Subject: joint actuator for robot arms

Hello,

We supply drive units to machine builders, who fit them into their own robot arms and humanoids. We need a complete hollow joint actuator to bolt between two links: motor, reduction, holding brake, position sensing and servo drive in one unit. We expect to sell 1,000 a year.

The joint lifts 34 kg on a half-metre lever. That means 169 N m at 22 rpm, 411 N m at peak, and 174 degrees a second lightly loaded at 48 V. Our motion software expects a ratio of 101. Motor power is 1,000 W. A hard cycle is ten seconds of lifting in each minute, on an aluminium link. The link has no bearing of its own, and the load may hang on any side. Backlash must stay under 30 arc seconds. Without power the joint must hold twice the load, and at switch-on it must know its position without moving.

Our links exist. The output face is 110 mm across, with 16 M5 screws on a 100 mm circle. The fixed face is 142 mm across, with 12 M5 on 132 mm. At least eight of those twelve are ours; the link can clear up to four screw heads, 8 mm across and 6 mm high. Please stay within 140 mm length with connectors, 120 mm diameter behind the fixed rim, and 5.5 kg. Cables need a clear 20 mm hole.

Supply is 24 to 48 V through XT30 plugs; CAN uses 3-pin, 1.25 mm sockets. Both loop on to the next joint and face the rear. The arm provides fuse, contactor, braking resistor, a 3.6 V memory cell and a 24 V stop line. Opening that line must cut torque and set the brake without software.

It works indoors, dry, in any attitude. Grease must not reach cables or electronics. A mechanic should be able to change the brake with hand tools.

We aim at 900 euros a unit. A turning and milling shop will build it, with two fitters and 5,000 euros for tooling.

Regards

# The design

## What the lift asks of gear, motor and brake

Holding the load takes 34 × 9.81 × 0.5 = 167 N m. The 411 N m peak leaves 244 N m to accelerate it. 174 degrees a second is 29 rpm, so at ratio 101 the motor turns at 2,930 rpm. A brake on the motor shaft must hold 2 × 167 / 101 = 3.3 N m.

## Passing a 20 mm hole through a 101:1 reduction

| Option | At the brief's limits | Result |
|---|---|---|
| Direct drive | The chosen motor gives 5.3 N m from a 70 mm bore and 14 mm stack. Even scaled to a 130 mm bore, wider than the body may be, 411 N m needs about 315 mm of stack | Too long |
| Two planetary stages | With a 110 mm ring, each stage of about 10:1 has a 12 mm sun | No room for the hole |
| Three planetary stages | The sun grows to 30 mm, but 30 arc seconds at a 55 mm radius is only 0.008 mm of tooth play | Too costly to hold |
| Strain wave gear | One stage, hollow | Chosen |

I buy a size 32 hat-type unit. Its 200-tooth flexspline is held and its 202-tooth circular spline is the output: 202 / 2 = 101. Its crossed rollers, on a 111 mm pitch circle, carry the link.

The fixed link lies on the outer race. Screws pass through 27 mm of race and brim into the motor housing. Three are ours and nine the customer's. At 9 kN each and 0.15 friction, twelve hold 12 × 9,000 × 0.15 × 0.066 = 1,070 N m at the brim, and nine hold 800 N m at the link. Our three alone hold 267 N m, so peak torque waits until the link is on.

## A 102 mm motor in a 108 mm body

The bought stator is 102 mm across, in a wall of only 2.9 mm. Screws outside it would need about 5.5 mm of wall: a 113 mm body, still allowed, but up to 0.15 kg heavier. The long M2.5 screws therefore run through notches in the stator's rim, on a 97 mm circle.

- **Rated:** 15.8 A × 0.177 N m/A = 2.8 N m. The gear's losses take an estimated 1.1 N m, leaving 1.7 × 101 = about 170 N m.
- **Peak:** 30 A gives 5.3 N m. 411 / 101 = 4.1 N m is needed, so the losses may reach 1.2 N m, hardly more than at the rated point. If they grow further with the load, the drive and motor must be cleared for more than 30 A.
- **Speed:** 2,930 rpm makes 44 V crest between the leads, just under a 48 V bus.

## Keeping the wave cam centred

The cam is screwed straight to the shaft, with no coupling. Its pilot, the brim's pilot and the front bearing's seat each have 0.01 mm of play on diameter. The brake seat enters the housing with 0.05 mm of grip and has none.

Two 45 × 58 × 7 bearings carry the shaft. The rear one locates it. The front one slides, pushed by a 330 N wave spring against an estimated cam thrust of 260 N. A third bearing, at the encoder, floats in an O-ring with 0.1 mm all round, so it does not fight the other two.

Lip seals on both sides of the cam shut in the grease. The larger runs at π × 0.043 × 2,930 / 60 = 6.6 m/s, on hard anodising. A fixed-to-output tube with a 22 mm bore keeps cables off the fast shaft.

## Holding and remembering without power

An output-side brake would need 334 N m. On the motor shaft, a 74 mm permanent-magnet brake of 4 N m holds 4 × 101 = 404 N m. Its release gap is 0.2 to 0.25 mm. Rather than hold every length in the stack that closely, the fitter measures and picks one shim from a set of 0.2 to 0.6 mm. This serves the price.

One multi-turn encoder sits on the motor shaft, with the arm's cell keeping its count. A second at the output would also see gear wind-up, but costs another sensor.

## Pieces for a lathe and 5,000 euros

One die-casting mould would use up the tooling money, so the metal pieces are turned from bar. Seats that must share an axis are cut in one chucking.

| Piece | Material | Process | What it asks of the shape |
|---|---|---|---|
| Motor housing | Aluminium 7075-T6 | Turned, drilled, anodised | Seats on one axis |
| Motor shaft | Aluminium 7075-T6 | Turned, milled, hard anodised | Journals stepped for assembly; fits masked |
| Brake seat | Aluminium 6061-T6 | Turned, milled | Pilots and bearing seat cut together |
| Intermediate shell | Aluminium 6061-T6 | Turned, milled, anodised | Openings reached along the axis |
| Rear cover | Aluminium 6061-T6 | Turned, milled, anodised | Bosses joined to the wall by cutter radii |
| Output plate | Aluminium 6061-T6 | Turned, milled, anodised | Open notches for screw heads |
| Output tube | Aluminium 6061-T6 | Drilled, turned, anodised | Drilled while the bar is thick |
| Brake disc | Mild steel S235 | Turned, broached, zinc plated | Keyway right through |
| Plug holder | PA12 | Printed from powder | Undercut rib without a mould |
| Drive board | FR4 | Etched, reflowed | Round, notched for bosses and leads |

Bought parts include reducer, motor set, brake, encoder, bearings, seals, connectors and fasteners.

## Leads that cannot be reached once the board is on

Three 2.5 mm² phase leads run straight back from the winding to a plug, which a holder keeps upright. The board mates with it blind as it is lowered, with 0.5 mm of travel spare. Brake, thermistor and encoder leads pass a notch in the board's edge and are plugged in on its rear face, in sight. No lead crosses the moving joint.

The stop line alone feeds the brake coil and enables the gate drivers' supply. Opening it ends torque and closes the brake whatever the controller does.

## Building it, and getting back to the brake

1. Fit hub seal, spring and stator in the housing. Slide in the shaft with rotor and bearings, then draw the brake seat home.
2. Fit brake, plug holder, chosen shim, disc, end bearing and encoder ring.
3. Lower the shell, then fit reader and standoffs.
4. Fit reducer, output plate and tube from the front.
5. Fit board, thin leads and cover.

For the brake, remove cover, board, reader, shell, encoder ring, end bearing and plug holder. Screws and sliding fits hold them, and the 49 mm encoder ring passes through the shell's 50.2 mm seat. The brake's magnet also grips the armature, but the brake's four screws lie outside the 74 mm disc: their 5.6 mm heads, on an 82 mm circle, leave 82 − 5.6 = 76.4 mm clear. Brake, armature and disc thus come off together, and are replaced as a set. Nothing then holds the joint, so the link must first be unloaded and propped.

## Check against the brief

| Target | Verdict |
|---|---|
| 169 N m at 22 rpm; 411 N m peak | To be tested; both depend on gear losses |
| 174 degrees a second at 48 V | To be tested; little voltage to spare, and about half the speed at 24 V |
| Ratio 101; 1,000 W motor | Met: 202 / 2 = 101, and 1,000 W by the motor's rating |
| Ten seconds' lifting a minute | To be tested. Gear loss is 1.1 N m × 233 rad/s = 256 W, or 43 W averaged. Winding and drive add (16 A × 48 V − 650 W) / 6 = 20 W, and the brake up to 10 W. That makes 73 W, while the case sheds an estimated 70 W in air, so the aluminium link must draw off the rest; its share and the winding's temperature are to be worked out before release |
| Load on any side | 167 N m of tilt against an estimated 580 N m; to be tested |
| Backlash under 30 arc seconds | To be tested; about 10 expected |
| Hold twice the load | Met by the brake's rating: 404 against 334 N m |
| Position at switch-on | Met while the cell lasts |
| Link patterns, eight free holes | Met: nine free; three heads, 6.9 × 5 mm |
| Length 140 mm | Met: 122.9 mm over the actuator's own power plugs |
| Diameter behind the rim 120 mm | Met: 108.2 mm over the label |
| Mass 5.5 kg | Met: 4.75 kg by a tally of pieces; the first unit is weighed |
| 20 mm hole | Met: 22 mm |
| Plugs, looping | Met in type and place. Each joint draws about 16 A at its rated point and the plugs take 30 A peak, so two joints on one chain cannot both lift fully at once. The plugs carry 15 A continuously, so the arm's fuse is to be a slow one of 15 A for each run. Ten seconds at 16 A in each minute heat plugs and fuse only like a steady 6.5 A. May joints that lift together have supply runs of their own? |
| 24 to 48 V supply; stop line | To be tested |
| Grease kept in | To be tested in all attitudes |
| Brake change by hand tools | Met: brake, armature and disc come off together; the gap is gauged again and its shim chosen. With the encoder taken apart the joint loses its zero, which must be set again before use |
| 900 euros; 5,000 euros of tooling | Not costed; bar stock, one encoder, the chosen shim and the printed holder serve it. Quotes for the pieces and a timed assembly must show the price, and whether two fitters can build 1,000 a year |

I accept some weak spots. Continuous lifting would overheat the unit, and the winding may not pass 120 °C. A raised load would sink if the current were simply lowered. When the winding's thermistor reads 100 °C, the drive therefore halts the joint, closes the brake and only then stops the current, which breaks off the lift. The connector windows are open, which suits dry rooms only. The board cannot burn braking energy and relies on the arm's resistor.

design.py (build123d, millimetres) builds the pieces and their assembly, and ends with product, the parts list, where each made piece names the folder of its shop programs. Its other words: bodies: what moves as one, the first standing still; joins: how the copies of a body hold; joints: a tree, each at 0 in the pose drawn; flexible: thin and springy; couples: gears, screws, belts and cables; cables: drawn only; order: each copy with the way it comes from, and how far; show: about six seconds of the product at work; stands: false if it is held, hung or bolted down; mounted: what a wall, door or bench holds; part_of: the larger machine; in_place: wound, tied or threaded where it sits; yearly: how many are made in a year; spec: the ratings, loads, sizes and flows of such a product; drives: what moves each axis; tools: tool points with their payload; unit: two parts of one bought reducer or screw. Part 1 of 2:

FILE: design.py
"""Hollow-shaft robot joint actuator, 142 mm, ratio 101, with brake, absolute encoder and CAN servo drive.

Every piece is built about the joint's axis (z), from the output toward the rear. Sections are lists of
corners (diameter, z) or (diameter, z, chamfer): out along the front, back along the outside, and forward through the bore.
"""
import math

from build123d import *


# ---- Envelope and fits
OUTER_D, BODY_D, OUTPUT_D, BORE_D = 142, 108, 110, 22
RATIO = 101  # flexspline of 200 teeth held, circular spline of 202 as output
EDGE, LEAD, SEAM_EDGE = 0.3, 0.5, 0.15  # broken edges; lead-ins of seats and pilots; edges at the body's seams
SLIP, BOND, TIGHT = 0.04, 0.02, 0.01  # on diameter: pilots, bonded or sliding seats (H7), journals (k5)
CLOSE = 0.01  # on diameter: both pilots in the gear, and the front bearing's seat. With the seat's tight spigot they keep the wave cam within 0.025 of the gear's axis
SHELL_PLAY, SEAM = 0.07, 0.1  # on diameter at the thin pilots of shell and cover; open seams, so that these seat on one face each
PITCH = {1.6: 0.35, 2: 0.4, 2.5: 0.45, 4: 0.7, 5: 0.8}
CLEAR = {1.6: 1.8, 2: 2.2, 2.5: 2.9, 4: 4.5, 5: 5.5}
SINK = 2.24  # ISO 10642 head, in diameters
DOWEL_D, DOWEL_PRESS, DOWEL_SLIP, DOWEL_SHORT, DOWEL_LONG = 3, 2.98, 3.1, 6, 24
KEY_W, KEY_L, KEY_SUNK = 3, 8, 1.8  # DIN 6885 A 3 x 3 x 8: small for their shafts, but 5 N m press them with only 35 MPa

# ---- Ball bearings: bore, outside, width, ball, count
MAIN_BEARING = (45, 58, 7, 3.5, 22)  # 6809ZZ; C3, as the warm aluminium shaft grows into it
END_BEARING = (40, 50, 6, 2.8, 24)  # 6708ZZ
TUBE_BEARING = (25, 32, 4, 2, 22)  # 6705ZZ; it slides off the tube with the cover
# A nested wave spring, 3.6 high when free, pushes the front bearing's sliding ring with 330 N, and so the shaft against the rear bearing;
# the cam's thrust at peak torque is 260 N
PRELOAD_SPRING, PRELOAD_BAND, PRELOAD_WAVES, PRELOAD_BITE = (51.5, 57.5, 2), 1.2, 5, 0.2
# The end bearing floats in an O-ring, squeezed 20%: it steadies the encoder's end, and leaves the shaft's line to the other two
END_FLOAT, END_O_RING, END_GROOVE_W, END_GROOVE_D = 0.2, (50, 1.5), 2, 52.4

# ---- Lip seals on the motor shaft, which shut the gear's grease in: shaft, seat, width
HUB_SEAL, NOSE_SEAL = (43, 53, 4), (30, 37, 4)  # toward motor and brake; toward tube, encoder and board
SEAL_GRIP, SEAL_LEAD = 0.1, 1.5  # on diameter in the seat; length of the cones that open the lips

# ---- Reducer, hat type, size 32
SPLINE_L, SPLINE_BORE, SPLINE_PILOT = 14, 82.8, 85
INNER_L, OUTER_L, RACE_STEP, BRIM_T, BRIM_BORE = 23.5, 23.4, 1, 3.6, 117
ROLLER_PITCH, ROLLER_D, ROLLERS, ROLLER_AT = 111, 8, 40, 16.5
SEAL_D, SEAL_L = 121, 5
FLEX_BORE, FLEX_WALL = 80.9, 0.5
CAM_D, CAM_L, CAM_WEB, CAM_LIFT, CAM_BORE, CAM_SETBACK = 60, 12, 3, 0.4, 31, 1.5
FLANGE_PCD, FLANGE_HOLES, FLANGE_ANGLE = 132, 12, 21  # fixed face, the outer race's front: 12 x M5 on PCD 132, behind 27 of clearance
OUTPUT_PCD, OUTPUT_HOLES, OUTPUT_ANGLE = 100, 16, 42  # output face: 16 x M5 on PCD 100
FRONT_O_RING, REAR_O_RING = (87, 1), (120, 1.5)
BRIM_SLOT_L = 3.7  # radial, for the housing's dowel: the pilot alone centres the brim, and the dowel only clocks it

# ---- Output plate and tube
PLATE_T = 4
PLATE_HUB_D, PLATE_HUB_L, PLATE_FLOOR, PLATE_PILOT_L, PLATE_DOWEL_DEPTH = 42, 11, 6, 1, 2.7
NOTCH_W, NOTCH_DEPTH, NOTCH_R = 8.6, 1.5, 2
TUBE_D, TUBE_PILOT, TUBE_FLANGE_D, TUBE_FLANGE_T, TUBE_PCD, TUBE_L = TUBE_BEARING[0], 26, 40, 2.5, 32, 117

# ---- Frameless motor, 48 V, 1000 W, 24 slots and 16 poles
STATOR_D, STATOR_BORE, STACK, END_TURN, YOKE_BORE, SLOTS, TOOTH_W = 102, 70, 14, 4, 90, 24, 4.6
ROTOR_BORE, ROTOR_L, AIR_GAP, MAGNET_T, POLES = 54, 15, 0.3, 3, 16
SENSOR_D, SENSOR_L, SENSOR_SUNK = 2.4, 6, 4  # the thermistor between two end turns

# ---- Motor housing
FLANGE_T, FLANGE_CHAMFER, FLANGE_BLEND, HOUSING_L = 11, 1.5, 0.4, 22.5
HOUSING_PILOT_L, HOUSING_FLOOR, LEDGE_D, LEDGE_AT = 1.2, 2, 92, 6.5
HOUSING_HUB_D, HOUSING_HUB_L, HOUSING_HUB_BORE, HOUSING_SEAT_AT, RELIEF_D = 65, 24, 47, -16, 54.5
GUIDE_D = 58.2  # takes the front bearing 3.5 before the magnets meet the stack, and keeps them off its teeth
# A short land centres the stator. Behind it lies 0.1 of toughened epoxy, cured at 80 C, which follows the housing as it warms
STATOR_LAND, STATOR_SEAT_D = 3, STATOR_D + 0.2
TIE_PCD = 97  # the long screws pass through notches in the stator's yoke

# ---- Brake seat, brake and disc
SHELL_BORE = 104.5
SEAT_SPIGOT_L, SEAT_HUB_D, SEAT_HUB_L, SEAT_FLOOR, SEAT_FACE, SEAT_L, SEAT_LIP = 1.8, 64, 0.8, 3, 7, 10.5, 1
SEAT_POCKET_W, SEAT_POCKET_FLOOR = 5.4, 5
SEAT_GRIP = 0.05  # on diameter at the spigot (H7/r6), so it never has play: the tie screws draw it home with about 800 N, and the four through threads jack it out
BRAKE_D, BRAKE_BORE, BRAKE_L, BRAKE_FLANGE_D, BRAKE_FLANGE_T, BRAKE_PCD = 74, 52, 13, 90, 2, 82
BRAKE_GAP, ARMATURE_T, SPRING_T, SPRING_BOSS, SPRING_PCD = 0.2, 3, 0.3, 1.7, 63
DISC_T, DISC_HUB_D, DISC_HUB_L = 3, 48, 7
SHIM = (40.1, 43, 0.5)  # keeps the disc off the end bearing's outer ring
GAP_SHIM_T = 0.5  # under the disc's hub; chosen from 0.2 to 0.6 with the bearings preloaded, so that the brake's gap is 0.2 to 0.25

# ---- Intermediate shell and encoder
SHELL_L = 35
SHELL_WALL_AT, SHELL_FACE, SHELL_RIM, SHELL_RIM_BORE = 27.5, 38, 40, 88
SHELL_ROOM_D, ENCODER_ROOM, ENCODER_ROOM_AT, SHELL_HEAD_AT, HEAD_ROOM = 101.5, 55, 34, 30, 5
GUARD_BORE, GUARD_D, GUARD_AT = 76, 78.4, 18  # a collar round armature and disc; all leads run outside it
RING_D, RING_L, RING_BORE, RING_WEB, RING_PCD = 49, 4.2, 29, 2, 35.5  # the shell lifts off over the ring
RING_DRAW = 0.4  # between the ring's web and the shaft's end, so that its screws clamp bearing, disc and shims, whichever is chosen
READER_D, READER_T, READER_PCD, READER_ANGLE = 57, 1.2, 63, 90

# ---- Rear cover and drive board
COVER_L, COVER_T, COVER_HOLE, COVER_PCD, COVER_ANGLE = 16.7, 2, 25.5, 93.6, 55
COVER_HEAD_D, COVER_HEAD_DEPTH, WINDOW_R, LAMP_HOLE = 5.3, 2.7, 1.5, 2
COVER_HUB_D, COVER_RELIEF, BOSS_D, BOSS_BLEND = 35, (30, 0.4), 8, 3.5
BOARD_D, BOARD_BORE, BOARD_T, BOARD_NOTCH_D, STANDOFF_PCD, STANDOFF_L = 95, 29, 1.6, 9.4, 80, 5
GAP_PAD, GAP_PAD_AT = (42, 9), (0, 33.5)  # over the bridge transistors
BULK_AT = [(37.5, 0, angle) for angle in (-13, 7, 27, 160, 252)]  # the bus capacitors, 10 x 12.5
BULK_WELL_D, BULK_WELL_AT = 12, 29  # they hang in blind wells of the shell
LABEL_W, LABEL_T, LABEL_AT, LABEL_ARC = 15, 0.1, 9.6, (-82.5, -29.5)

# ---- Connectors: length, width, height; and their places: along and across a ray, and its angle
TAIL_PLAY = 0.2  # on diameter, of each solder tail in its plated hole
XT30, XT30_PITCH, XT30_PIN = (10.2, 5.2, 9.8), 5, 1.6
CAN_SOCKET, AUX_SOCKET, BATTERY_SOCKET = (5.5, 3.2, 4.2), (6, 2.9, 4.25), (4, 2.9, 4.25)
PHASE_SOCKET, PHASE_PITCH, PHASE_TAIL, PHASE_LEAD_D = (20.4, 8.2, 11), 6, 2.8, 3.6  # MR60
PHASE_GRIP, PHASE_WAIST, PHASE_SPARE = 12, (6, 2, 1), 0.5  # the plug's body; its groove: place, width, depth; travel left when the board is home
BRAKE_SOCKET, ENCODER_SOCKET, SENSOR_SOCKET = (5.75, 4.25, 4.05), (8, 2.9, 4.25), (4, 2.9, 4.25)  # JST GH and SH, side entry
CAN_PITCH, CAN_PIN, STAKING = 1.25, 0.3, (4, 3)
POWER_RAY, CAN_RAY, AUX_RAY, BATTERY_RAY = 40, 13, -16, -38
POWER_AT = [(26.5, 2.2, POWER_RAY), (26.5, -4.1, POWER_RAY)]
CAN_AT = [(25.8, 0.6, CAN_RAY), (25.8, -5.8, CAN_RAY)]
AUX_AT, BATTERY_AT = (27.6, -0.2, AUX_RAY), (27.2, 3.2, BATTERY_RAY)
LEAD_RAY, LEAD_AT, SOCKET_RAY = 292, 44.3, -3  # where the thin leads come back to the board's rear face, and where two of them end
PHASE_AT, WINDING_SENSOR_AT = (44.1, 0, 90), (41.5, 0, LEAD_RAY)
BRAKE_AT, SENSOR_AT, ENCODER_AT = (41.2, 0, SOCKET_RAY), (34.4, 0, SOCKET_RAY), (31, -4.5, LEAD_RAY)
BRAKE_MOUTH, SENSOR_MOUTH, ENCODER_MOUTH = SOCKET_RAY - 90, SOCKET_RAY - 90, LEAD_RAY  # the way each of these faces
LAMPS_AT = [(33, 0, 205.6), (28.8, 0, 268.2)]
WINDOWS = [
    [(19.8, 7.1, POWER_RAY), (33.1, 7.1, POWER_RAY), (33.1, -7.4, POWER_RAY), (30.4, 4, CAN_RAY),
     (30.4, -8.8, CAN_RAY), (20.7, -8.8, CAN_RAY), (20.5, 3.2, CAN_RAY)],
    [(23.8, 2.3, AUX_RAY), (31.5, 2.3, AUX_RAY), (31.5, -3, AUX_RAY), (30, -1.9, BATTERY_RAY),
     (23.3, -1.9, BATTERY_RAY), (23.8, -3.5, AUX_RAY)],
]
PHASE_WAY, SENSOR_WAY, LEAD_WAY, LEAD_WAY_AT = (21.6, 9.4), 6, (12, 6.6), (LEAD_AT, 2.2, LEAD_RAY)  # for plugs and leads
LEAD_NOTCH_D, LEAD_NOTCH_AT = 20, (51.5, 0, LEAD_RAY)  # in the board's edge

# ---- Holder of the phase plug
HOLDER_D, HOLDER_W, HOLDER_L, HOLDER_FRONT, HOLDER_FLOAT = 100.6, 25, 16.5, 40, 0.4
HOLDER_FOOT_T, HOLDER_FOOT_BORE, HOLDER_FOOT_W, HOLDER_PCD, HOLDER_SPREAD = 2, 89, 40, 95, 20

# ---- Stations along the axis, from the output face
Z_SPLINE = PLATE_T
Z_CAM = Z_SPLINE + CAM_SETBACK
Z_INNER = Z_SPLINE + SPLINE_L
Z_OUTER = Z_INNER + RACE_STEP
Z_BRIM = Z_OUTER + OUTER_L
Z_HOUSING = Z_BRIM + BRIM_T
Z_SHAFT = Z_CAM + CAM_L
Z_FRONT_BEARING = Z_HOUSING + HOUSING_SEAT_AT
Z_STATOR = Z_HOUSING + LEDGE_AT
Z_ROTOR = Z_STATOR - (ROTOR_L - STACK) / 2
Z_SEAT = Z_HOUSING + HOUSING_L
Z_BRAKE = Z_SEAT + SEAT_FACE
Z_REAR_BEARING = Z_BRAKE - SEAT_LIP - MAIN_BEARING[2]
Z_ARMATURE = Z_BRAKE + BRAKE_L + BRAKE_GAP  # the brake stands released; without current its armature closes the gap
Z_DISC = Z_ARMATURE + ARMATURE_T + SPRING_T
Z_SHIM = Z_DISC + DISC_T
Z_END_BEARING = Z_SHIM + SHIM[2]
Z_RING = Z_END_BEARING + END_BEARING[2]
Z_READER = Z_SEAT + SHELL_FACE
Z_BOARD = Z_READER + STANDOFF_L
Z_SOCKETS = Z_BOARD + BOARD_T
Z_HOLDER = Z_SEAT + SEAT_L
Z_PHASE_PLUG = Z_BOARD - PHASE_SOCKET[2] - PHASE_SPARE - PHASE_GRIP
Z_SENSOR = Z_STATOR + STACK + END_TURN + EDGE - SENSOR_SUNK
Z_COVER = Z_SEAT + SHELL_L
Z_END = Z_COVER + COVER_L
Z_TUBE_BEARING = Z_END - COVER_T - COVER_RELIEF[1] - TUBE_BEARING[2]

UP = (Align.CENTER, Align.CENTER, Align.MIN)


def ray(along, across, angle):
    """The point that lies along a ray from the axis, and to its left."""
    c, s = math.cos(math.radians(angle)), math.sin(math.radians(angle))
    return along * c - across * s, along * s + across * c


def circle(pcd, count, start=0):
    return [ray(pcd / 2, 0, start + 360 * k / count) for k in range(count)]


# ---- Hole patterns
FLANGE_SPOTS = circle(FLANGE_PCD, FLANGE_HOLES, FLANGE_ANGLE)
FLANGE_DOWEL_ANGLE = FLANGE_ANGLE + 180 / FLANGE_HOLES
FLANGE_DOWEL = circle(FLANGE_PCD, 1, FLANGE_DOWEL_ANGLE)
OUTPUT_SPOTS = circle(OUTPUT_PCD, OUTPUT_HOLES, 180 / OUTPUT_HOLES)
PLATE_SPOTS, SPLINE_SPOTS = circle(OUTPUT_PCD, 4), circle(OUTPUT_PCD, 4, 45)
PLATE_DOWEL = circle(OUTPUT_PCD, 1, 360 / OUTPUT_HOLES)
TUBE_SPOTS = circle(TUBE_PCD, 6, 180 / OUTPUT_HOLES)
CAM_PCD = 37
CAM_SPOTS, CAM_DOWEL = circle(CAM_PCD, 6), circle(CAM_PCD, 1, 30)
SEAT_ANGLE, STATOR_DOWEL_ANGLE = 60, 270
SEAT_SPOTS, STATOR_DOWEL = circle(TIE_PCD, 4, SEAT_ANGLE), circle(TIE_PCD, 1, STATOR_DOWEL_ANGLE)
SHELL_SPOTS, SHELL_DOWEL = circle(TIE_PCD, 4, 40), circle(TIE_PCD, 1, 180)
BRAKE_SPOTS, SPRING_SPOTS = circle(BRAKE_PCD, 4, 45), circle(SPRING_PCD, 4, 45)
READER_SPOTS, STANDOFF_SPOTS = circle(READER_PCD, 3, READER_ANGLE), circle(STANDOFF_PCD, 4, 45)
RING_SPOTS = circle(RING_PCD, 3, 60)
HOLDER_SPOTS = [ray(HOLDER_PCD / 2, 0, PHASE_AT[2] + side * HOLDER_SPREAD) for side in (-1, 1)]
BULK_SPOTS = [ray(*place) for place in BULK_AT]
COVER_SPOTS, COVER_DOWEL = circle(COVER_PCD, 4, COVER_ANGLE), circle(COVER_PCD, 1, 270)
DOWEL_SUNK, LONG_DOWEL_SUNK = 3, 4
CAM_THREAD, COVER_THREAD, TIE_THREAD, M2_THREAD, READER_THREAD = 6, 6, 4.8, 4.8, 5.2  # full thread in the blind holes


def outline(corners):
    """The points (radius, z) of a half section, with its chamfers."""
    plain, points = [Vector(c[0] / 2, c[1]) for c in corners], []
    for k, corner in enumerate(corners):
        sides = (plain[k - 1], plain[(k + 1) % len(plain)]) if len(corner) > 2 else ()
        points += [plain[k] + (side - plain[k]).normalized() * corner[2] for side in sides] or [plain[k]]
    return [(p.X, p.Y) for p in points]


def section(corners):
    with BuildSketch(Plane.XZ) as sketch:
        Polygon(*outline(corners), align=None)
    return sketch.sketch


def ring(bore, d, z0, z1):
    return section([(bore, z0), (d, z0), (d, z1), (bore, z1)])


def drill(spots, d, z0, z1):
    with Locations(*[(x, y, min(z0, z1)) for x, y in spots]):
        Cylinder(d / 2, abs(z1 - z0), align=UP, mode=Mode.SUBTRACT)


def countersink(spots, d, z, way):
    """A 90 degree cone, d across at z, that narrows up (way 1) or down (way -1)."""
    with Locations(*[(x, y, z) for x, y in spots]):
        Cone(d / 2, 0, d / 2, rotation=(0 if way > 0 else 180, 0, 0), align=UP, mode=Mode.SUBTRACT)


def tap_blind(spots, d, z, depth):
    """A thread from z, with three pitches of core hole beyond it."""
    drill(spots, d, z, z + depth)
    drill(spots, d - PITCH[d], z, z + depth + math.copysign(3 * PITCH[d], depth))


def way_slot(place, size):
    """A slot across a ray, for a plug and its leads."""
    with BuildSketch() as sketch:
        with Locations(ray(*place)):
            SlotOverall(*size, rotation=place[2] + 90)
    return sketch.sketch


def key_slot(d, z):
    """The seat of a key that starts at z on a diameter d, on the +x side."""
    with BuildSketch(Plane.YZ.offset(d / 2 - KEY_SUNK)) as sketch:
        with Locations((0, z + KEY_L / 2)):
            SlotOverall(KEY_L, KEY_W, rotation=90)
    return sketch.sketch


KEYWAY = KEY_W - KEY_SUNK + 0.2  # depth in a hub


def keyway(d):
    with Locations((d / 2, 0)):
        Box(2 * KEYWAY, KEY_W, 60, mode=Mode.SUBTRACT)


# ======== Made pieces

HOUSING_SEAL_AT, HOUSING_SPRING_AT = HUB_SEAL[2] + LEAD - HOUSING_HUB_L, HOUSING_SEAT_AT - PRELOAD_SPRING[2]
HOUSING = [
    (HUB_SEAL[1], -HOUSING_HUB_L, LEAD), (HOUSING_HUB_D, -HOUSING_HUB_L, LEAD), (HOUSING_HUB_D, -HOUSING_PILOT_L),
    (BRIM_BORE - CLOSE, -HOUSING_PILOT_L, EDGE), (BRIM_BORE - CLOSE, 0), (OUTER_D, 0, EDGE), (OUTER_D, FLANGE_T, FLANGE_CHAMFER),
    (BODY_D, FLANGE_T), (BODY_D, HOUSING_L, SEAM_EDGE), (STATOR_SEAT_D, HOUSING_L, EDGE),
    (STATOR_SEAT_D, LEDGE_AT + STATOR_LAND + LEAD), (STATOR_D + BOND, LEDGE_AT + STATOR_LAND), (STATOR_D + BOND, LEDGE_AT),
    (LEDGE_D, LEDGE_AT, EDGE), (LEDGE_D, HOUSING_FLOOR), (GUIDE_D, HOUSING_FLOOR, LEAD),
    (GUIDE_D, HOUSING_SEAT_AT + MAIN_BEARING[2] + 1), (MAIN_BEARING[1] + CLOSE, HOUSING_SEAT_AT + MAIN_BEARING[2]),
    (MAIN_BEARING[1] + CLOSE, HOUSING_SPRING_AT), (HOUSING_HUB_BORE, HOUSING_SPRING_AT), (HOUSING_HUB_BORE, HOUSING_SEAL_AT), (HUB_SEAL[1], HOUSING_SEAL_AT),
]


def make_motor_housing():
    """Flange, stator bore and the hub that carries the front bearing and its seal inside the flexspline."""
    with BuildPart() as housing:
        revolve(section(HOUSING), Axis.Z)
        fillet(housing.edges().filter_by_position(Axis.Z, FLANGE_T, FLANGE_T).sort_by(SortBy.RADIUS)[0], FLANGE_BLEND)
        drill(FLANGE_SPOTS, 5, 0, FLANGE_T)
        countersink(FLANGE_SPOTS, 5 + EDGE, FLANGE_T, -1)
        tap_blind(SEAT_SPOTS, 2.5, LEDGE_AT, -TIE_THREAD)  # blind: the gear's grease lies in front of the web
        drill(STATOR_DOWEL, DOWEL_PRESS, -HOUSING_PILOT_L, LEDGE_AT)  # its pressed dowel plugs it
        drill(FLANGE_DOWEL, DOWEL_PRESS, 0, DOWEL_SUNK + LEAD)
    return housing.part


SHAFT_NOSE, SHAFT_NOSE_BORE, SHAFT_NOSE_BORE_L, SHAFT_BORE = 10.5, 27, 11, 31
SHAFT_FREE_D, SHAFT_SHOULDER_D, SHAFT_COLLAR_D, SHAFT_COLLAR_L = 44.6, 48.5, 58, 2.5
SHAFT_FRONT, SHAFT_ROTOR, SHAFT_REAR = Z_FRONT_BEARING - Z_SHAFT, Z_ROTOR - Z_SHAFT, Z_REAR_BEARING - Z_SHAFT
SHAFT_RELIEF_D, SHAFT_RELIEF_W = 39.6, 0.8  # lets the gap shim lie flat on its shoulder
SHAFT_DISC, SHAFT_L = Z_DISC - DISC_HUB_L - GAP_SHIM_T - Z_SHAFT, Z_RING + RING_L - RING_WEB - RING_DRAW - Z_SHAFT
SHAFT_KEYS = [(ROTOR_BORE, SHAFT_ROTOR + (ROTOR_L - KEY_L) / 2), (END_BEARING[0], SHAFT_DISC + GAP_SHIM_T + 1.5)]
SHAFT = [
    (SHAFT_NOSE_BORE, -SHAFT_NOSE, EDGE), (NOSE_SEAL[0] - 2 * LEAD, -SHAFT_NOSE), (NOSE_SEAL[0], SEAL_LEAD - SHAFT_NOSE),
    (NOSE_SEAL[0], -CAM_WEB - LEAD), (CAM_BORE - CLOSE, LEAD - CAM_WEB), (CAM_BORE - CLOSE, 0),
    (HUB_SEAL[0] - 2 * LEAD, 0), (HUB_SEAL[0], SEAL_LEAD), (HUB_SEAL[0], SHAFT_FRONT - 2),
    (MAIN_BEARING[0] + TIGHT, SHAFT_FRONT), (MAIN_BEARING[0] + TIGHT, SHAFT_FRONT + MAIN_BEARING[2]),
    (SHAFT_SHOULDER_D, SHAFT_FRONT + MAIN_BEARING[2]), (SHAFT_SHOULDER_D, SHAFT_ROTOR - SHAFT_COLLAR_L),
    (SHAFT_COLLAR_D, SHAFT_ROTOR - SHAFT_COLLAR_L, EDGE), (SHAFT_COLLAR_D, SHAFT_ROTOR, EDGE), (ROTOR_BORE - SLIP, SHAFT_ROTOR),
    (ROTOR_BORE - SLIP, SHAFT_ROTOR + ROTOR_L - LEAD, LEAD), (SHAFT_SHOULDER_D, SHAFT_ROTOR + ROTOR_L - LEAD), (SHAFT_SHOULDER_D, SHAFT_REAR),
    (MAIN_BEARING[0] + TIGHT, SHAFT_REAR), (MAIN_BEARING[0] + TIGHT, SHAFT_REAR + MAIN_BEARING[2]),
    (SHAFT_FREE_D, SHAFT_REAR + MAIN_BEARING[2] + 1), (SHAFT_FREE_D, SHAFT_DISC, EDGE), (END_BEARING[0] - BOND, SHAFT_DISC),
    (END_BEARING[0] - BOND, SHAFT_L, EDGE), (SHAFT_BORE, SHAFT_L, EDGE), (SHAFT_BORE, SHAFT_NOSE_BORE_L + 3),
    (SHAFT_NOSE_BORE, SHAFT_NOSE_BORE_L),
]


def make_motor_shaft():
    """Hollow shaft for cam, rotor, brake disc and encoder ring, with a hard-anodised track for a seal on each side of the cam."""
    with BuildPart() as shaft:
        revolve(section(SHAFT), Axis.Z)
        revolve(ring(SHAFT_RELIEF_D, END_BEARING[0], SHAFT_DISC, SHAFT_DISC + SHAFT_RELIEF_W), Axis.Z, mode=Mode.SUBTRACT)
        tap_blind(CAM_SPOTS, 2.5, 0, CAM_THREAD)
        tap_blind(RING_SPOTS, 2, SHAFT_L, -M2_THREAD)
        drill(CAM_DOWEL, DOWEL_PRESS, 0, DOWEL_SUNK + LEAD)
        for d, z in SHAFT_KEYS:
            extrude(key_slot(d, z), amount=KEY_W, mode=Mode.SUBTRACT)
    return shaft.part


SEAT_SPIGOT_D = STATOR_SEAT_D + SEAT_GRIP
SHELL_PILOT_D = SHELL_BORE - SHELL_PLAY
SEAT = [
    (MAIN_BEARING[1] + BOND, -SEAT_HUB_L, LEAD), (LEDGE_D, -SEAT_HUB_L), (LEDGE_D, -SEAT_SPIGOT_L, EDGE),
    (SEAT_SPIGOT_D, -SEAT_SPIGOT_L, EDGE), (SEAT_SPIGOT_D, 0), (SHELL_PILOT_D, 0), (SHELL_PILOT_D, SEAT_L, LEAD),
    (BRAKE_FLANGE_D + SLIP, SEAT_L, LEAD), (BRAKE_FLANGE_D + SLIP, SEAT_FACE), (RELIEF_D, SEAT_FACE, EDGE),
    (RELIEF_D, SEAT_FACE - SEAT_LIP), (MAIN_BEARING[1] + BOND, SEAT_FACE - SEAT_LIP),
]


def make_brake_seat():
    """Closes the motor's room; carries the rear bearing and the brake, and pilots the shell."""
    with BuildPart() as seat:
        revolve(section(SEAT), Axis.Z)
        revolve(ring(SEAT_HUB_D, LEDGE_D, -SEAT_SPIGOT_L, SEAT_FLOOR), Axis.Z, mode=Mode.SUBTRACT)  # room for the winding
        with BuildSketch(Plane.XY.offset(SEAT_POCKET_FLOOR)):
            with PolarLocations(TIE_PCD / 2 + SEAT_POCKET_W / 2, len(SEAT_SPOTS), SEAT_ANGLE):
                SlotCenterToCenter(SEAT_POCKET_W, SEAT_POCKET_W)
        extrude(amount=SEAT_L, mode=Mode.SUBTRACT)
        extrude(way_slot(PHASE_AT, PHASE_WAY), amount=SEAT_L, both=True, mode=Mode.SUBTRACT)
        drill([ray(*WINDING_SENSOR_AT)], SENSOR_WAY, 0, SEAT_FACE)
        tap_blind(HOLDER_SPOTS, 2, SEAT_L, -M2_THREAD)
        drill(SEAT_SPOTS, CLEAR[2.5], -SEAT_SPIGOT_L, SEAT_L)
        drill(SHELL_SPOTS, 2.5, -SEAT_SPIGOT_L, SEAT_L)
        drill(BRAKE_SPOTS, 2.5, 0, SEAT_FACE)
        drill(STATOR_DOWEL, DOWEL_SLIP, -SEAT_SPIGOT_L, SEAT_L)
        drill(SHELL_DOWEL, DOWEL_PRESS, SEAT_L, SEAT_L - LONG_DOWEL_SUNK - LEAD)
    return seat.part


def holder_pocket(z, inset=0):
    """The room round the phase plug, open toward the axis."""
    length, width = (size + 2 * (HOLDER_FLOAT - inset) for size in PHASE_SOCKET[:2])
    with BuildSketch(Plane.XY.offset(z)) as pocket:
        with Locations((0, PHASE_AT[0] - width / 2)):
            RectangleRounded(length, 2 * width, width / 2)
    return pocket.sketch


def make_plug_holder():
    """Stands on the seat's rim and holds the phase plug upright, with a little float, so that the board mates as it is lowered.
    Its floor takes the push, its rib the pull, and its comb grips the leads."""
    floor, (waist_at, waist_w, waist_depth) = Z_PHASE_PLUG - Z_HOLDER, PHASE_WAIST
    with BuildPart() as holder:
        with BuildSketch():
            Circle(HOLDER_D / 2)
            with Locations((0, HOLDER_FRONT)):
                Rectangle(HOLDER_W, HOLDER_D, align=(Align.CENTER, Align.MIN), mode=Mode.INTERSECT)
        extrude(amount=HOLDER_L)
        with BuildSketch():
            Circle(HOLDER_D / 2)
            Circle(HOLDER_FOOT_BORE / 2, mode=Mode.SUBTRACT)
            Rectangle(HOLDER_FOOT_W, HOLDER_D, align=(Align.CENTER, Align.MIN), mode=Mode.INTERSECT)
        extrude(amount=HOLDER_FOOT_T)
        extrude(holder_pocket(floor, waist_depth), amount=HOLDER_L, mode=Mode.SUBTRACT)
        extrude(holder_pocket(floor), amount=waist_at + HOLDER_FLOAT / 2, mode=Mode.SUBTRACT)
        extrude(holder_pocket(floor + waist_at + waist_w - HOLDER_FLOAT / 2), amount=HOLDER_L, mode=Mode.SUBTRACT)
        with BuildSketch():
            with Locations(*[(x, y - PHASE_PITCH / 2) for x, y in pins(PHASE_AT, 3, PHASE_PITCH, True)]):
                SlotCenterToCenter(PHASE_PITCH, PHASE_LEAD_D, rotation=90)
        extrude(amount=floor, mode=Mode.SUBTRACT)
        drill(HOLDER_SPOTS, CLEAR[2], 0, HOLDER_FOOT_T)
    return holder.part


DISC_BORE = END_BEARING[0] + BOND  # slides over the end bearing's journal
DISC = [
    (DISC_BORE, -DISC_HUB_L, LEAD), (DISC_HUB_D, -DISC_HUB_L, EDGE), (DISC_HUB_D, 0), (BRAKE_D, 0, EDGE),
    (BRAKE_D, DISC_T, EDGE), (DISC_BORE, DISC_T, EDGE),
]


def make_brake_disc():
    """Carries the armature's spring, and shields the encoder from the brake's field."""
    with BuildPart() as disc:
        revolve(section(DISC), Axis.Z)
        drill(SPRING_SPOTS, 2.5, 0, DISC_T)
        keyway(END_BEARING[0])
    return disc.part


END_SEAT_D, END_GROOVE_AT = END_BEARING[1] + END_FLOAT, Z_END_BEARING + (END_BEARING[2] - END_GROOVE_W) / 2 - Z_SEAT
SHELL = [
    (SHELL_BORE, SEAM, EDGE), (BODY_D, SEAM, SEAM_EDGE), (BODY_D, SHELL_L - SEAM, SEAM_EDGE), (SHELL_PILOT_D, SHELL_L - SEAM), (SHELL_PILOT_D, SHELL_RIM, LEAD),
    (SHELL_RIM_BORE, SHELL_RIM, EDGE), (SHELL_RIM_BORE, SHELL_FACE), (ENCODER_ROOM, SHELL_FACE, EDGE), (ENCODER_ROOM, ENCODER_ROOM_AT),
    (END_SEAT_D, ENCODER_ROOM_AT), (END_SEAT_D, SHELL_WALL_AT, LEAD), (GUARD_BORE, SHELL_WALL_AT), (GUARD_BORE, GUARD_AT, EDGE),
    (SHELL_ROOM_D, GUARD_AT), (SHELL_ROOM_D, SEAT_L), (SHELL_BORE, SEAT_L),
]


def make_intermediate_shell():
    """Covers the brake, and is screwed down on the seat's rim; its rear wall carries the guard collar, the end bearing, the encoder's reader and the board."""
    with BuildPart() as shell:
        revolve(section(SHELL), Axis.Z)
        revolve(ring(GUARD_D, SHELL_ROOM_D, GUARD_AT, SHELL_WALL_AT), Axis.Z, mode=Mode.SUBTRACT)  # gallery for the leads
        revolve(ring(END_BEARING[1], END_GROOVE_D, END_GROOVE_AT, END_GROOVE_AT + END_GROOVE_W), Axis.Z, mode=Mode.SUBTRACT)
        for place, size in ((PHASE_AT, PHASE_WAY), (LEAD_WAY_AT, LEAD_WAY)):
            extrude(Pos(Z=SHELL_WALL_AT) * way_slot(place, size), amount=SHELL_RIM, mode=Mode.SUBTRACT)
        drill(BULK_SPOTS, BULK_WELL_D, BULK_WELL_AT, SHELL_FACE)
        drill(SHELL_SPOTS, CLEAR[2.5], SHELL_WALL_AT, SHELL_RIM)
        drill(SHELL_SPOTS, HEAD_ROOM, SHELL_HEAD_AT, SHELL_RIM)
        drill(SHELL_DOWEL, DOWEL_SLIP, SHELL_WALL_AT, SHELL_RIM)
        tap_blind(READER_SPOTS, 1.6, SHELL_FACE, -READER_THREAD)
        tap_blind(STANDOFF_SPOTS, 2, SHELL_FACE, -M2_THREAD)
        tap_blind(COVER_SPOTS, 2.5, SHELL_RIM, -COVER_THREAD)
        drill(COVER_DOWEL, DOWEL_PRESS, SHELL_RIM, SHELL_RIM - DOWEL_SUNK - LEAD)
    return shell.part


COVER_BOSS_AT, COVER_HUB_AT, COVER_FLOOR = SHELL_RIM - SHELL_L, Z_TUBE_BEARING - Z_COVER, COVER_L - COVER_T
COVER = [
    (SHELL_BORE, 0, EDGE), (BODY_D, 0, SEAM_EDGE), (BODY_D, COVER_L, LEAD), (COVER_HOLE, COVER_L, EDGE / 2), (COVER_HOLE, COVER_FLOOR),
    (COVER_RELIEF[0], COVER_FLOOR), (COVER_RELIEF[0], COVER_FLOOR - COVER_RELIEF[1]), (TUBE_BEARING[1] + BOND, COVER_FLOOR - COVER_RELIEF[1]),
    (TUBE_BEARING[1] + BOND, COVER_HUB_AT, EDGE), (COVER_PCD - BOSS_D, COVER_HUB_AT), (COVER_PCD - BOSS_D, COVER_BOSS_AT), (SHELL_BORE, COVER_BOSS_AT),
]
COVER_ROOM_D = SHELL_BORE - 1


def cover_room():
    """The room over the board: between the bearing's hub and the wall, with five bosses."""
    with BuildSketch() as room:
        Circle(COVER_ROOM_D / 2)
        for x, y in COVER_SPOTS + COVER_DOWEL:
            with Locations(Rot(Z=math.degrees(math.atan2(y, x))) * Pos((COVER_PCD + BOSS_D) / 2, 0)):
                SlotCenterToCenter(BOSS_D, BOSS_D, mode=Mode.SUBTRACT)
        fillet([v for v in room.vertices() if math.hypot(v.X, v.Y) > COVER_ROOM_D / 2 - EDGE and abs(v.Y) > EDGE], BOSS_BLEND)
        Circle(COVER_HUB_D / 2, mode=Mode.SUBTRACT)
    return room.sketch


def window(corners):
    with BuildSketch() as sketch:
        Polygon(*[ray(*corner) for corner in reversed(corners)], align=None)
        fillet(sketch.vertices(), WINDOW_R)
    return sketch.sketch


def make_rear_cover():
    """Cup over the board, with the tube's bearing, two connector windows and two holes for the status lights."""
    with BuildPart() as cover:
        revolve(section(COVER), Axis.Z)
        extrude(cover_room(), amount=COVER_FLOOR, mode=Mode.SUBTRACT)
        for corners in WINDOWS:
            extrude(window(corners), amount=COVER_L, mode=Mode.SUBTRACT)
        drill(COVER_SPOTS, CLEAR[2.5], COVER_BOSS_AT, COVER_L)
        drill(COVER_SPOTS, COVER_HEAD_D, COVER_L - COVER_HEAD_DEPTH, COVER_L)
        drill(COVER_DOWEL, DOWEL_SLIP, COVER_BOSS_AT, COVER_BOSS_AT + DOWEL_SUNK + LEAD)
        drill([ray(*lamp) for lamp in LAMPS_AT], LAMP_HOLE, COVER_FLOOR, COVER_L)
    return cover.part


PLATE_SEAL_AT, PLATE_RELIEF_D = PLATE_HUB_L - LEAD - NOSE_SEAL[2], NOSE_SEAL[1] - 2
PLATE = [
    (TUBE_FLANGE_D + 0.1, 0, EDGE / 2), (OUTPUT_D, 0, LEAD), (OUTPUT_D, PLATE_T, EDGE), (SPLINE_PILOT - SLIP, PLATE_T),
    (SPLINE_PILOT - SLIP, PLATE_T + PLATE_PILOT_L, EDGE), (PLATE_HUB_D, PLATE_T + PLATE_PILOT_L), (PLATE_HUB_D, PLATE_HUB_L, EDGE),
    (NOSE_SEAL[1], PLATE_HUB_L, LEAD), (NOSE_SEAL[1], PLATE_SEAL_AT), (PLATE_RELIEF_D, PLATE_SEAL_AT), (PLATE_RELIEF_D, PLATE_FLOOR),
    (TUBE_PILOT, PLATE_FLOOR, EDGE), (TUBE_PILOT, TUBE_FLANGE_T, LEAD), (TUBE_FLANGE_D + 0.1, TUBE_FLANGE_T),
]


def plate_face():
    """The output face, with four open notches for the flush screws."""
    with BuildSketch() as face:
        Circle(OUTPUT_D / 2)
        with PolarLocations((OUTPUT_PCD + NOTCH_W) / 2, len(PLATE_SPOTS)):
            SlotCenterToCenter(NOTCH_W, NOTCH_W, mode=Mode.SUBTRACT)
        fillet([v for v in face.vertices() if math.hypot(v.X, v.Y) > OUTPUT_D / 2 - EDGE], NOTCH_R)
    return face.sketch


def make_output_plate():
    """Closes the gear's grease room, with a seal on the shaft's nose; in front of the seal it carries the tube."""
    with BuildPart() as plate:
        revolve(section(PLATE), Axis.Z)
        with BuildSketch():
            Circle(OUTPUT_D / 2 + NOTCH_W)
            add(plate_face(), mode=Mode.SUBTRACT)
        extrude(amount=NOTCH_DEPTH, mode=Mode.SUBTRACT)
        drill(OUTPUT_SPOTS, CLEAR[5], 0, PLATE_T)
        drill(PLATE_SPOTS, CLEAR[4], 0, PLATE_T)
        drill(TUBE_SPOTS, 2, TUBE_FLANGE_T, PLATE_FLOOR)
        drill(PLATE_DOWEL, DOWEL_SLIP, PLATE_T, PLATE_T - PLATE_DOWEL_DEPTH)
    return plate.part


TUBE = [
    (BORE_D, 0, LEAD), (TUBE_FLANGE_D, 0, EDGE / 2), (TUBE_FLANGE_D, TUBE_FLANGE_T, EDGE), (TUBE_PILOT - SLIP, TUBE_FLANGE_T),
    (TUBE_PILOT - SLIP, PLATE_FLOOR), (TUBE_D - BOND, PLATE_FLOOR + 1), (TUBE_D - BOND, TUBE_L, EDGE), (BORE_D, TUBE_L, LEAD),
]


def make_output_tube():
    """Keeps the user's cables off the fast motor shaft."""
    with BuildPart() as tube:
        revolve(section(TUBE), Axis.Z)
        drill(TUBE_SPOTS, CLEAR[2], 0, TUBE_FLANGE_T)
        countersink(TUBE_SPOTS, SINK * 2, 0, 1)
    return tube.part


def pins(place, count, pitch, across=False):
    """The pins of a connector, in a row along its ray or across it."""
    steps = [(k - (count - 1) / 2) * pitch for k in range(count)]
    return [ray(place[0] + s * (not across), place[1] + s * across, place[2]) for s in steps]


def board_outline():
    with BuildSketch() as sketch:
        Circle(BOARD_D / 2)
        with Locations(*COVER_SPOTS, *COVER_DOWEL):
            Circle(BOARD_NOTCH_D / 2, mode=Mode.SUBTRACT)
        with Locations(ray(*LEAD_NOTCH_AT)):
            Circle(LEAD_NOTCH_D / 2, mode=Mode.SUBTRACT)
        Circle(BOARD_BORE / 2, mode=Mode.SUBTRACT)
    return sketch.sketch


def make_drive_board():
    with BuildPart() as board:
        extrude(board_outline(), amount=BOARD_T)
        drill(STANDOFF_SPOTS, CLEAR[2], 0, BOARD_T)
        drill([p for place in POWER_AT for p in pins(place, 2, XT30_PITCH)], XT30_PIN + TAIL_PLAY, 0, BOARD_T)
        drill(pins(PHASE_AT, 3, PHASE_PITCH, True), PHASE_TAIL + TAIL_PLAY, 0, BOARD_T)
        drill([p for place in CAN_AT for p in pins(place, 3, CAN_PITCH)], CAN_PIN + TAIL_PLAY, 0, BOARD_T)
    return board.part


# ======== Reducer (bought)

def raceway(z):
    """The square channel of the crossed rollers."""
    half = (ROLLER_D + SLIP) / math.sqrt(2)
    return section([(ROLLER_PITCH - 2 * half, z), (ROLLER_PITCH, z - half), (ROLLER_PITCH + 2 * half, z), (ROLLER_PITCH, z + half)])


def o_ring_groove(size, z, way):
    mean, cord = size[0] + size[1], size[1]
    return ring(mean - 1.4 * cord, mean + 1.4 * cord, *sorted((z, z + way * 0.78 * cord)))


def make_outer_race():
    bore = ROLLER_PITCH + 1
    with BuildPart() as race:
        revolve(section([(SEAL_D, 0, EDGE), (OUTER_D, 0, LEAD), (OUTER_D, OUTER_L, LEAD), (bore, OUTER_L), (bore, SEAL_L + EDGE), (SEAL_D, SEAL_L + EDGE)]), Axis.Z)
        revolve(raceway(ROLLER_AT - RACE_STEP), Axis.Z, mode=Mode.SUBTRACT)
        drill(FLANGE_SPOTS, CLEAR[5], 0, OUTER_L)
    return race.part


def make_inner_race():
    bore = SPLINE_PILOT + 2
    with BuildPart() as race:
        revolve(section([(bore, 0, EDGE), (OUTPUT_D, 0, LEAD), (OUTPUT_D, INNER_L, EDGE), (bore, INNER_L, EDGE)]), Axis.Z)
        revolve(raceway(ROLLER_AT), Axis.Z, mode=Mode.SUBTRACT)
        tap_blind(OUTPUT_SPOTS, 5, 0, 10)
        tap_blind(SPLINE_SPOTS, 4, 0, 8)
    return race.part


def make_crossed_rollers():
    """Rollers that lean in and out by turns, on their spacer ring."""
    with BuildPart() as rollers:
        revolve(ring(ROLLER_PITCH - 0.8, ROLLER_PITCH + 0.8, -1, 1), Axis.Z)
        for k, lean in enumerate((45, -45)):
            with PolarLocations(ROLLER_PITCH / 2, ROLLERS // 2, k * 360 / ROLLERS):
                Cylinder(ROLLER_D / 2, ROLLER_D - 0.4, rotation=(0, lean, 0))
    return rollers.part


def make_lip_seal():
    with BuildPart() as seal:
        revolve(section([(OUTPUT_D + 0.4, 0), (SEAL_D, 0, EDGE), (SEAL_D, SEAL_L), (SEAL_D - 3, SEAL_L), (SEAL_D - 3, 1.5), (OUTPUT_D + 3, 1.5),
                         (OUTPUT_D + 2.5, 4), (OUTPUT_D + 1, 4), (OUTPUT_D - 0.2, 3), (OUTPUT_D + 1, 1.5)]), Axis.Z)
    return seal.part


SPLINE_HEAD_AT = 10


def make_circular_spline():
    with BuildPart() as spline:
        revolve(section([(SPLINE_PILOT, 0, EDGE), (OUTPUT_D, 0, LEAD), (OUTPUT_D, SPLINE_L, LEAD), (SPLINE_BORE, SPLINE_L, EDGE),
                         (SPLINE_BORE, CAM_SETBACK), (SPLINE_PILOT, CAM_SETBACK)]), Axis.Z)
        revolve(o_ring_groove(FRONT_O_RING, 0, 1), Axis.Z, mode=Mode.SUBTRACT)
        drill(OUTPUT_SPOTS, CLEAR[5], 0, SPLINE_L)
        drill(PLATE_SPOTS, 4, 0, SPLINE_L)
        drill(SPLINE_SPOTS, CLEAR[4], 0, SPLINE_L)
        drill(SPLINE_SPOTS, 8.2, 0, SPLINE_HEAD_AT)
        drill(PLATE_DOWEL, DOWEL_PRESS, 0, DOWEL_SHORT - PLATE_DOWEL_DEPTH + EDGE)
    return spline.part


def make_flexspline():
    """Brim, diaphragm and thin sleeve."""
    mouth, sleeve, band, skin = Z_CAM - Z_BRIM, FLEX_BORE + 2 * FLEX_WALL, SPLINE_BORE - 0.1, BRIM_T - HOUSING_PILOT_L - 0.6
    with BuildPart() as flex:
        revolve(section([(FLEX_BORE, mouth), (band, mouth), (band, mouth + CAM_L), (sleeve, mouth + CAM_L + 1.5), (sleeve, skin - FLEX_WALL, 0.7),
                         (BRIM_BORE - 3, skin - FLEX_WALL), (BRIM_BORE - 1, 0), (OUTER_D, 0, EDGE), (OUTER_D, BRIM_T, EDGE), (BRIM_BORE, BRIM_T, EDGE),
                         (BRIM_BORE, skin), (FLEX_BORE, skin, 1)]), Axis.Z)
        revolve(o_ring_groove(REAR_O_RING, BRIM_T, -1), Axis.Z, mode=Mode.SUBTRACT)
        drill(FLANGE_SPOTS, CLEAR[5], 0, BRIM_T)
        with BuildSketch():
            with Locations(*FLANGE_DOWEL):
                SlotOverall(BRIM_SLOT_L, DOWEL_SLIP, rotation=FLANGE_DOWEL_ANGLE)
        extrude(amount=BRIM_T, mode=Mode.SUBTRACT)
    return flex.part


def oval(d):
    return d / 2 + CAM_LIFT, d / 2 - CAM_LIFT


def make_wave_cam():
    with BuildPart() as cam:
        with BuildSketch():
            Ellipse(*oval(CAM_D))
        extrude(amount=CAM_L)
        drill([(0, 0)], CAM_D - 8, 0, CAM_L - CAM_WEB)
        drill([(0, 0)], CAM_BORE, 0, CAM_L)
        countersink([(0, 0)], CAM_BORE + 2 * EDGE, CAM_L, -1)
        drill(CAM_SPOTS, CLEAR[2.5], 0, CAM_L)
        drill(CAM_DOWEL, DOWEL_SLIP, 0, CAM_L)
    return cam.part


def make_wave_bearing():
    """The flexible bearing, 60 x 80 x 12, as the cam bends it."""
    d, wall, ball, count = 80, 2.1, 7, 23
    with BuildPart() as bearing:
        with BuildSketch():
            for outside in (d, CAM_D + 2 * wall):
                Ellipse(*oval(outside))
                Ellipse(*oval(outside - 2 * wall), mode=Mode.SUBTRACT)
        extrude(amount=CAM_L)
        a, b = oval((d + CAM_D) / 2)
        with Locations(*[(a * x, b * y, CAM_L / 2) for x, y in circle(2, count, 4)]):
            Sphere(ball / 2)
    return bearing.part


def o_ring(size):
    with BuildPart() as seal:
        Torus((size[0] + size[1]) / 2, size[1] / 2)
    return seal.part


def make_front_o_ring():
    return o_ring(FRONT_O_RING)


def make_rear_o_ring():
    return o_ring(REAR_O_RING)


def make_end_o_ring():
    return o_ring(END_O_RING)


def shaft_seal(size):
    """Rubber on a steel cup, which is open toward +z, the side of the grease."""
    shaft, seat, width = size
    outside, wall = seat + SEAL_GRIP, 1.1
    with BuildPart() as seal:
        revolve(section([(shaft + 1, 0), (outside, 0, EDGE), (outside, width), (outside - 2 * wall, width), (outside - 2 * wall, wall), (shaft + 2.4, wall),
                         (shaft + 1.6, width - LEAD), (shaft + 0.6, width - LEAD), (shaft - 0.2, width - 1), (shaft + 1, wall)]), Axis.Z)
    return seal.part


def make_hub_seal():
    return shaft_seal(HUB_SEAL)


def make_nose_seal():
    return shaft_seal(NOSE_SEAL)


# ======== Motor, brake, encoder and bearings (bought)

SHOE_T = 1.5


def make_stator_core():
    with BuildPart() as core:
        with BuildSketch():
            Circle(STATOR_BORE / 2 + SHOE_T)
            with PolarLocations(STATOR_BORE / 2, SLOTS, 180 / SLOTS):
                Rectangle(4 * SHOE_T, 2, mode=Mode.SUBTRACT)
            with PolarLocations((STATOR_BORE + YOKE_BORE) / 4, SLOTS):
                Rectangle((YOKE_BORE - STATOR_BORE) / 2 + 1, TOOTH_W)
            Circle(STATOR_BORE / 2, mode=Mode.SUBTRACT)
        extrude(amount=STACK)
        revolve(ring(YOKE_BORE, STATOR_D, 0, STACK), Axis.Z)
        with BuildSketch():
            for count, angle in ((len(SEAT_SPOTS), SEAT_ANGLE), (1, STATOR_DOWEL_ANGLE)):
                with PolarLocations(TIE_PCD / 2 + 2, count, angle):
                    SlotCenterToCenter(4, DOWEL_SLIP)
        extrude(amount=STACK, mode=Mode.SUBTRACT)
    return core.part


def make_stator_winding():
    """A coil on each tooth, and the ring of connections behind them."""
    inner, outer = STATOR_BORE / 2 + SHOE_T + 0.3, YOKE_BORE / 2 - 0.4
    with BuildPart() as coil:
        with BuildSketch(Plane.YZ.offset(inner)):
            with Locations((0, STACK / 2)):
                RectangleRounded(2 * TOOTH_W, STACK + 2 * END_TURN, END_TURN)
                Rectangle(TOOTH_W, STACK, mode=Mode.SUBTRACT)
        extrude(amount=outer - inner)
    with BuildPart() as winding:
        revolve(ring(2 * inner + 3, 2 * outer - 1, STACK + END_TURN - 1, STACK + END_TURN + EDGE), Axis.Z)
        with PolarLocations(0, SLOTS):
            add(coil.part)
        drill([ray(*WINDING_SENSOR_AT)], SENSOR_D, Z_SENSOR - Z_STATOR, Z_SENSOR - Z_STATOR + SENSOR_L)
    return winding.part


def make_winding_sensor():
    with BuildPart() as sensor:
        revolve(section([(0, 0), (SENSOR_D, 0, LEAD), (SENSOR_D, SENSOR_L, LEAD), (0, SENSOR_L)]), Axis.Z)
    return sensor.part


ROTOR_D = STATOR_BORE - 2 * AIR_GAP

def make_rotor_yoke():
    with BuildPart() as yoke:
        revolve(section([(ROTOR_BORE, 0, LEAD), (ROTOR_D - 2 * MAGNET_T, 0), (ROTOR_D - 2 * MAGNET_T, ROTOR_L), (ROTOR_BORE, ROTOR_L, EDGE)]), Axis.Z)
        keyway(ROTOR_BORE)
    return yoke.part


def make_rotor_magnet():
    with BuildPart() as magnet:
        revolve(ring(ROTOR_D - 2 * MAGNET_T, ROTOR_D, 0, ROTOR_L), Axis.Z, 0.85 * 360 / POLES)
    return magnet.part


# The brake's magnet, magnetised along the axis, parts its two poles, so that its flux closes through the armature.
# The coil turns that flux aside, across the narrow gap between the poles
POLE_T, POLE_FLOOR, POLE_GAP, BRAKE_MAGNET_BORE, BRAKE_MAGNET_T = 2, 1.5, 0.3, 67, 1.5
COIL_BORE, COIL_D, POLE_L = BRAKE_BORE + 2 * POLE_T, BRAKE_D - 2 * POLE_T, BRAKE_L - BRAKE_FLANGE_T - BRAKE_MAGNET_T
Z_POLE = Z_BRAKE + BRAKE_L - POLE_L


def make_brake_body():
    """Flange and inner pole."""
    with BuildPart() as body:
        revolve(section([(BRAKE_BORE, 0), (BRAKE_FLANGE_D, 0, LEAD), (BRAKE_FLANGE_D, BRAKE_FLANGE_T), (COIL_BORE, BRAKE_FLANGE_T), (COIL_BORE, BRAKE_L), (BRAKE_BORE, BRAKE_L)]), Axis.Z)
        for place, size in ((PHASE_AT, PHASE_WAY), ((WINDING_SENSOR_AT[0] + 1, 0, LEAD_RAY), LEAD_WAY)):  # notches for the motor's leads
            extrude(way_slot(place, (size[0] + 2, size[1] + 2)), amount=BRAKE_FLANGE_T, mode=Mode.SUBTRACT)
        drill(BRAKE_SPOTS, CLEAR[2.5], 0, BRAKE_FLANGE_T)
        countersink(BRAKE_SPOTS, SINK * 2.5, BRAKE_FLANGE_T, -1)
    return body.part


def make_brake_pole():
    """Outer pole: a cup round the coil, bonded on the magnet and potted to the body."""
    with BuildPart() as pole:
        revolve(ring(COIL_BORE + 2 * POLE_GAP, BRAKE_D, 0, POLE_FLOOR), Axis.Z)
        revolve(ring(COIL_D, BRAKE_D, POLE_FLOOR, POLE_L), Axis.Z)
    return pole.part


def make_brake_magnet():
    with BuildPart() as magnet:
        revolve(ring(BRAKE_MAGNET_BORE, BRAKE_D, 0, BRAKE_MAGNET_T), Axis.Z)
    return magnet.part


def make_brake_coil():
    with BuildPart() as coil:
        revolve(ring(COIL_BORE, COIL_D, 0, POLE_L - POLE_FLOOR - LEAD), Axis.Z)
    return coil.part


def make_brake_armature():
    with BuildPart() as armature:
        revolve(ring(BRAKE_BORE, BRAKE_D, 0, ARMATURE_T), Axis.Z)
        drill(SPRING_SPOTS, 7.6, 0, ARMATURE_T)
    return armature.part


def make_brake_spring():
    """Flat ring, riveted to the armature between its four screw seats."""
    with BuildPart() as spring:
        revolve(ring(SPRING_PCD - 9, SPRING_PCD + 9, -SPRING_T, 0), Axis.Z)
        with Locations(*[(x, y, -SPRING_T - SPRING_BOSS) for x, y in SPRING_SPOTS]):
            Cylinder(3.4, SPRING_BOSS, align=UP)
        drill(SPRING_SPOTS, CLEAR[2.5], -SPRING_T - SPRING_BOSS, 0)
        countersink(SPRING_SPOTS, SINK * 2.5, -SPRING_T - SPRING_BOSS, 1)
    return spring.part


def shim(thickness):
    with BuildPart() as washer:
        revolve(ring(*SHIM[:2], 0, thickness), Axis.Z)
    return washer.part


def make_shim():
    return shim(SHIM[2])


def make_gap_shim():
    return shim(GAP_SHIM_T)


def make_preload_spring():
    bore, d, height = PRELOAD_SPRING
    rise, steps = height + PRELOAD_BITE - PRELOAD_BAND, 12 * PRELOAD_WAVES
    with BuildPart() as spring:
        for half in (0, steps // 2):
            cuts = []
            for k in range(half, half + steps // 2 + 1):
                z = rise * math.sin(math.pi * PRELOAD_WAVES * k / steps) ** 2
                cuts.append(Rot(Z=360 * k / steps) * ring(bore, d, z, z + PRELOAD_BAND))
            loft(cuts)
    return spring.part


def make_encoder_ring():
    """Magnetic track on a steel hub, which is screwed to the shaft's end."""
    web_at = RING_L - RING_WEB
    with BuildPart() as magnet:
        revolve(section([(END_BEARING[0], 0, EDGE), (SHIM[1], 0), (SHIM[1], LEAD), (RING_D, LEAD), (RING_D, RING_L, EDGE),
                         (RING_BORE, RING_L), (RING_BORE, web_at), (END_BEARING[0], web_at)]), Axis.Z)
        drill(RING_SPOTS, CLEAR[2], web_at, RING_L)
        countersink(RING_SPOTS, SINK * 2, RING_L, -1)
    return magnet.part


TAIL, TAIL_AT = (5, 6, 2.6), (25, *ENCODER_AT[1:])  # where the reader's flat cable leaves it


def make_encoder_reader():
    with BuildPart() as reader:
        with BuildSketch():
            Circle(READER_D / 2)
            with PolarLocations(READER_PCD / 2 - 2, len(READER_SPOTS), READER_ANGLE):
                SlotCenterToCenter(4, 5)
            Circle(END_BEARING[0] / 2, mode=Mode.SUBTRACT)
        extrude(amount=READER_T)
        revolve(ring(ENCODER_ROOM - 2, ENCODER_ROOM - SLIP, -LEAD, 0), Axis.Z)
        with Locations((0, 0, READER_T)):
            with Locations(Pos(*ray(*TAIL_AT)) * Rot(Z=LEAD_RAY)):
                Box(*TAIL, align=UP)
            with PolarLocations((READER_D + END_BEARING[0]) / 4, 2, 15):
                Box(5, 5, 0.9, align=UP)
        drill(READER_SPOTS, CLEAR[1.6], 0, READER_T)
    return reader.part


def inner_ring(size):
    bore, d, width, ball, _ = size
    pitch = (bore + d) / 2
    with BuildPart() as race:
        revolve(section([(bore, 0, EDGE), (pitch - 0.55 * ball, 0), (pitch - 0.55 * ball, width), (bore, width, EDGE)]), Axis.Z)
        with Locations((0, 0, width / 2)):
            Torus(pitch / 2, ball / 2 + BOND, mode=Mode.SUBTRACT)
    return race.part


def outer_ring(size):
    """With its balls and both shields."""
    bore, d, width, ball, count = size
    pitch = (bore + d) / 2
    with BuildPart() as race:
        revolve(section([(pitch + 0.55 * ball, 0), (d, 0, EDGE), (d, width, EDGE), (pitch + 0.55 * ball, width)]), Axis.Z)
        for z in (EDGE, width - 2 * EDGE):
            revolve(ring(pitch - 0.55 * ball + 0.15, d - 1, z, z + EDGE), Axis.Z)
        with Locations((0, 0, width / 2)):
            with PolarLocations(pitch / 2, count, 180 / count):
                Sphere(ball / 2, rotation=(0, 90, 0))
    return race.part


def make_shaft_bearing_inner():
    return inner_ring(MAIN_BEARING)


def make_shaft_bearing_outer():
    return outer_ring(MAIN_BEARING)


def make_end_bearing_inner():
    return inner_ring(END_BEARING)


def make_end_bearing_outer():
    return outer_ring(END_BEARING)


def make_tube_bearing_inner():
    return inner_ring(TUBE_BEARING)


def make_tube_bearing_outer():
    return outer_ring(TUBE_BEARING)


# ======== Connectors (bought); each stands on z = 0 with its length along x

WALL = 0.5


def keyed(length, width, corner):
    """A rectangle with both corners of its -x end cut off, so that it mates one way only."""
    with BuildSketch() as sketch:
        Rectangle(length, width)
        chamfer(sketch.vertices().group_by(Axis.X)[0], corner)
    return sketch.sketch


XT30_FLOOR = 4


def make_power_plug():
    with BuildPart() as plug:
        extrude(keyed(*XT30[:2], 1.6), amount=XT30[2])
        fillet(plug.edges().filter_by(Axis.Z), WALL)
        extrude(Pos(Z=XT30_FLOOR) * keyed(XT30[0] - 1.2, XT30[1] - 1.2, 1.25), amount=XT30[2], mode=Mode.SUBTRACT)
        drill(pins((0, 0, 0), 2, XT30_PITCH), XT30_PIN, 0, XT30_FLOOR)
    return plug.part


def make_power_pin():
    """Slit contact of 2 mm, with its solder tail."""
    tip = XT30[2] - EDGE
    with BuildPart() as pin:
        revolve(section([(0, -BOARD_T - 1), (XT30_PIN, -BOARD_T - 1, EDGE), (XT30_PIN, XT30_FLOOR), (2, XT30_FLOOR), (2, tip, LEAD), (0, tip)]), Axis.Z)
        with Locations((0, 0, tip)):
            Box(3, 0.25, 7, mode=Mode.SUBTRACT)
            Box(0.25, 3, 7, mode=Mode.SUBTRACT)
    return pin.part
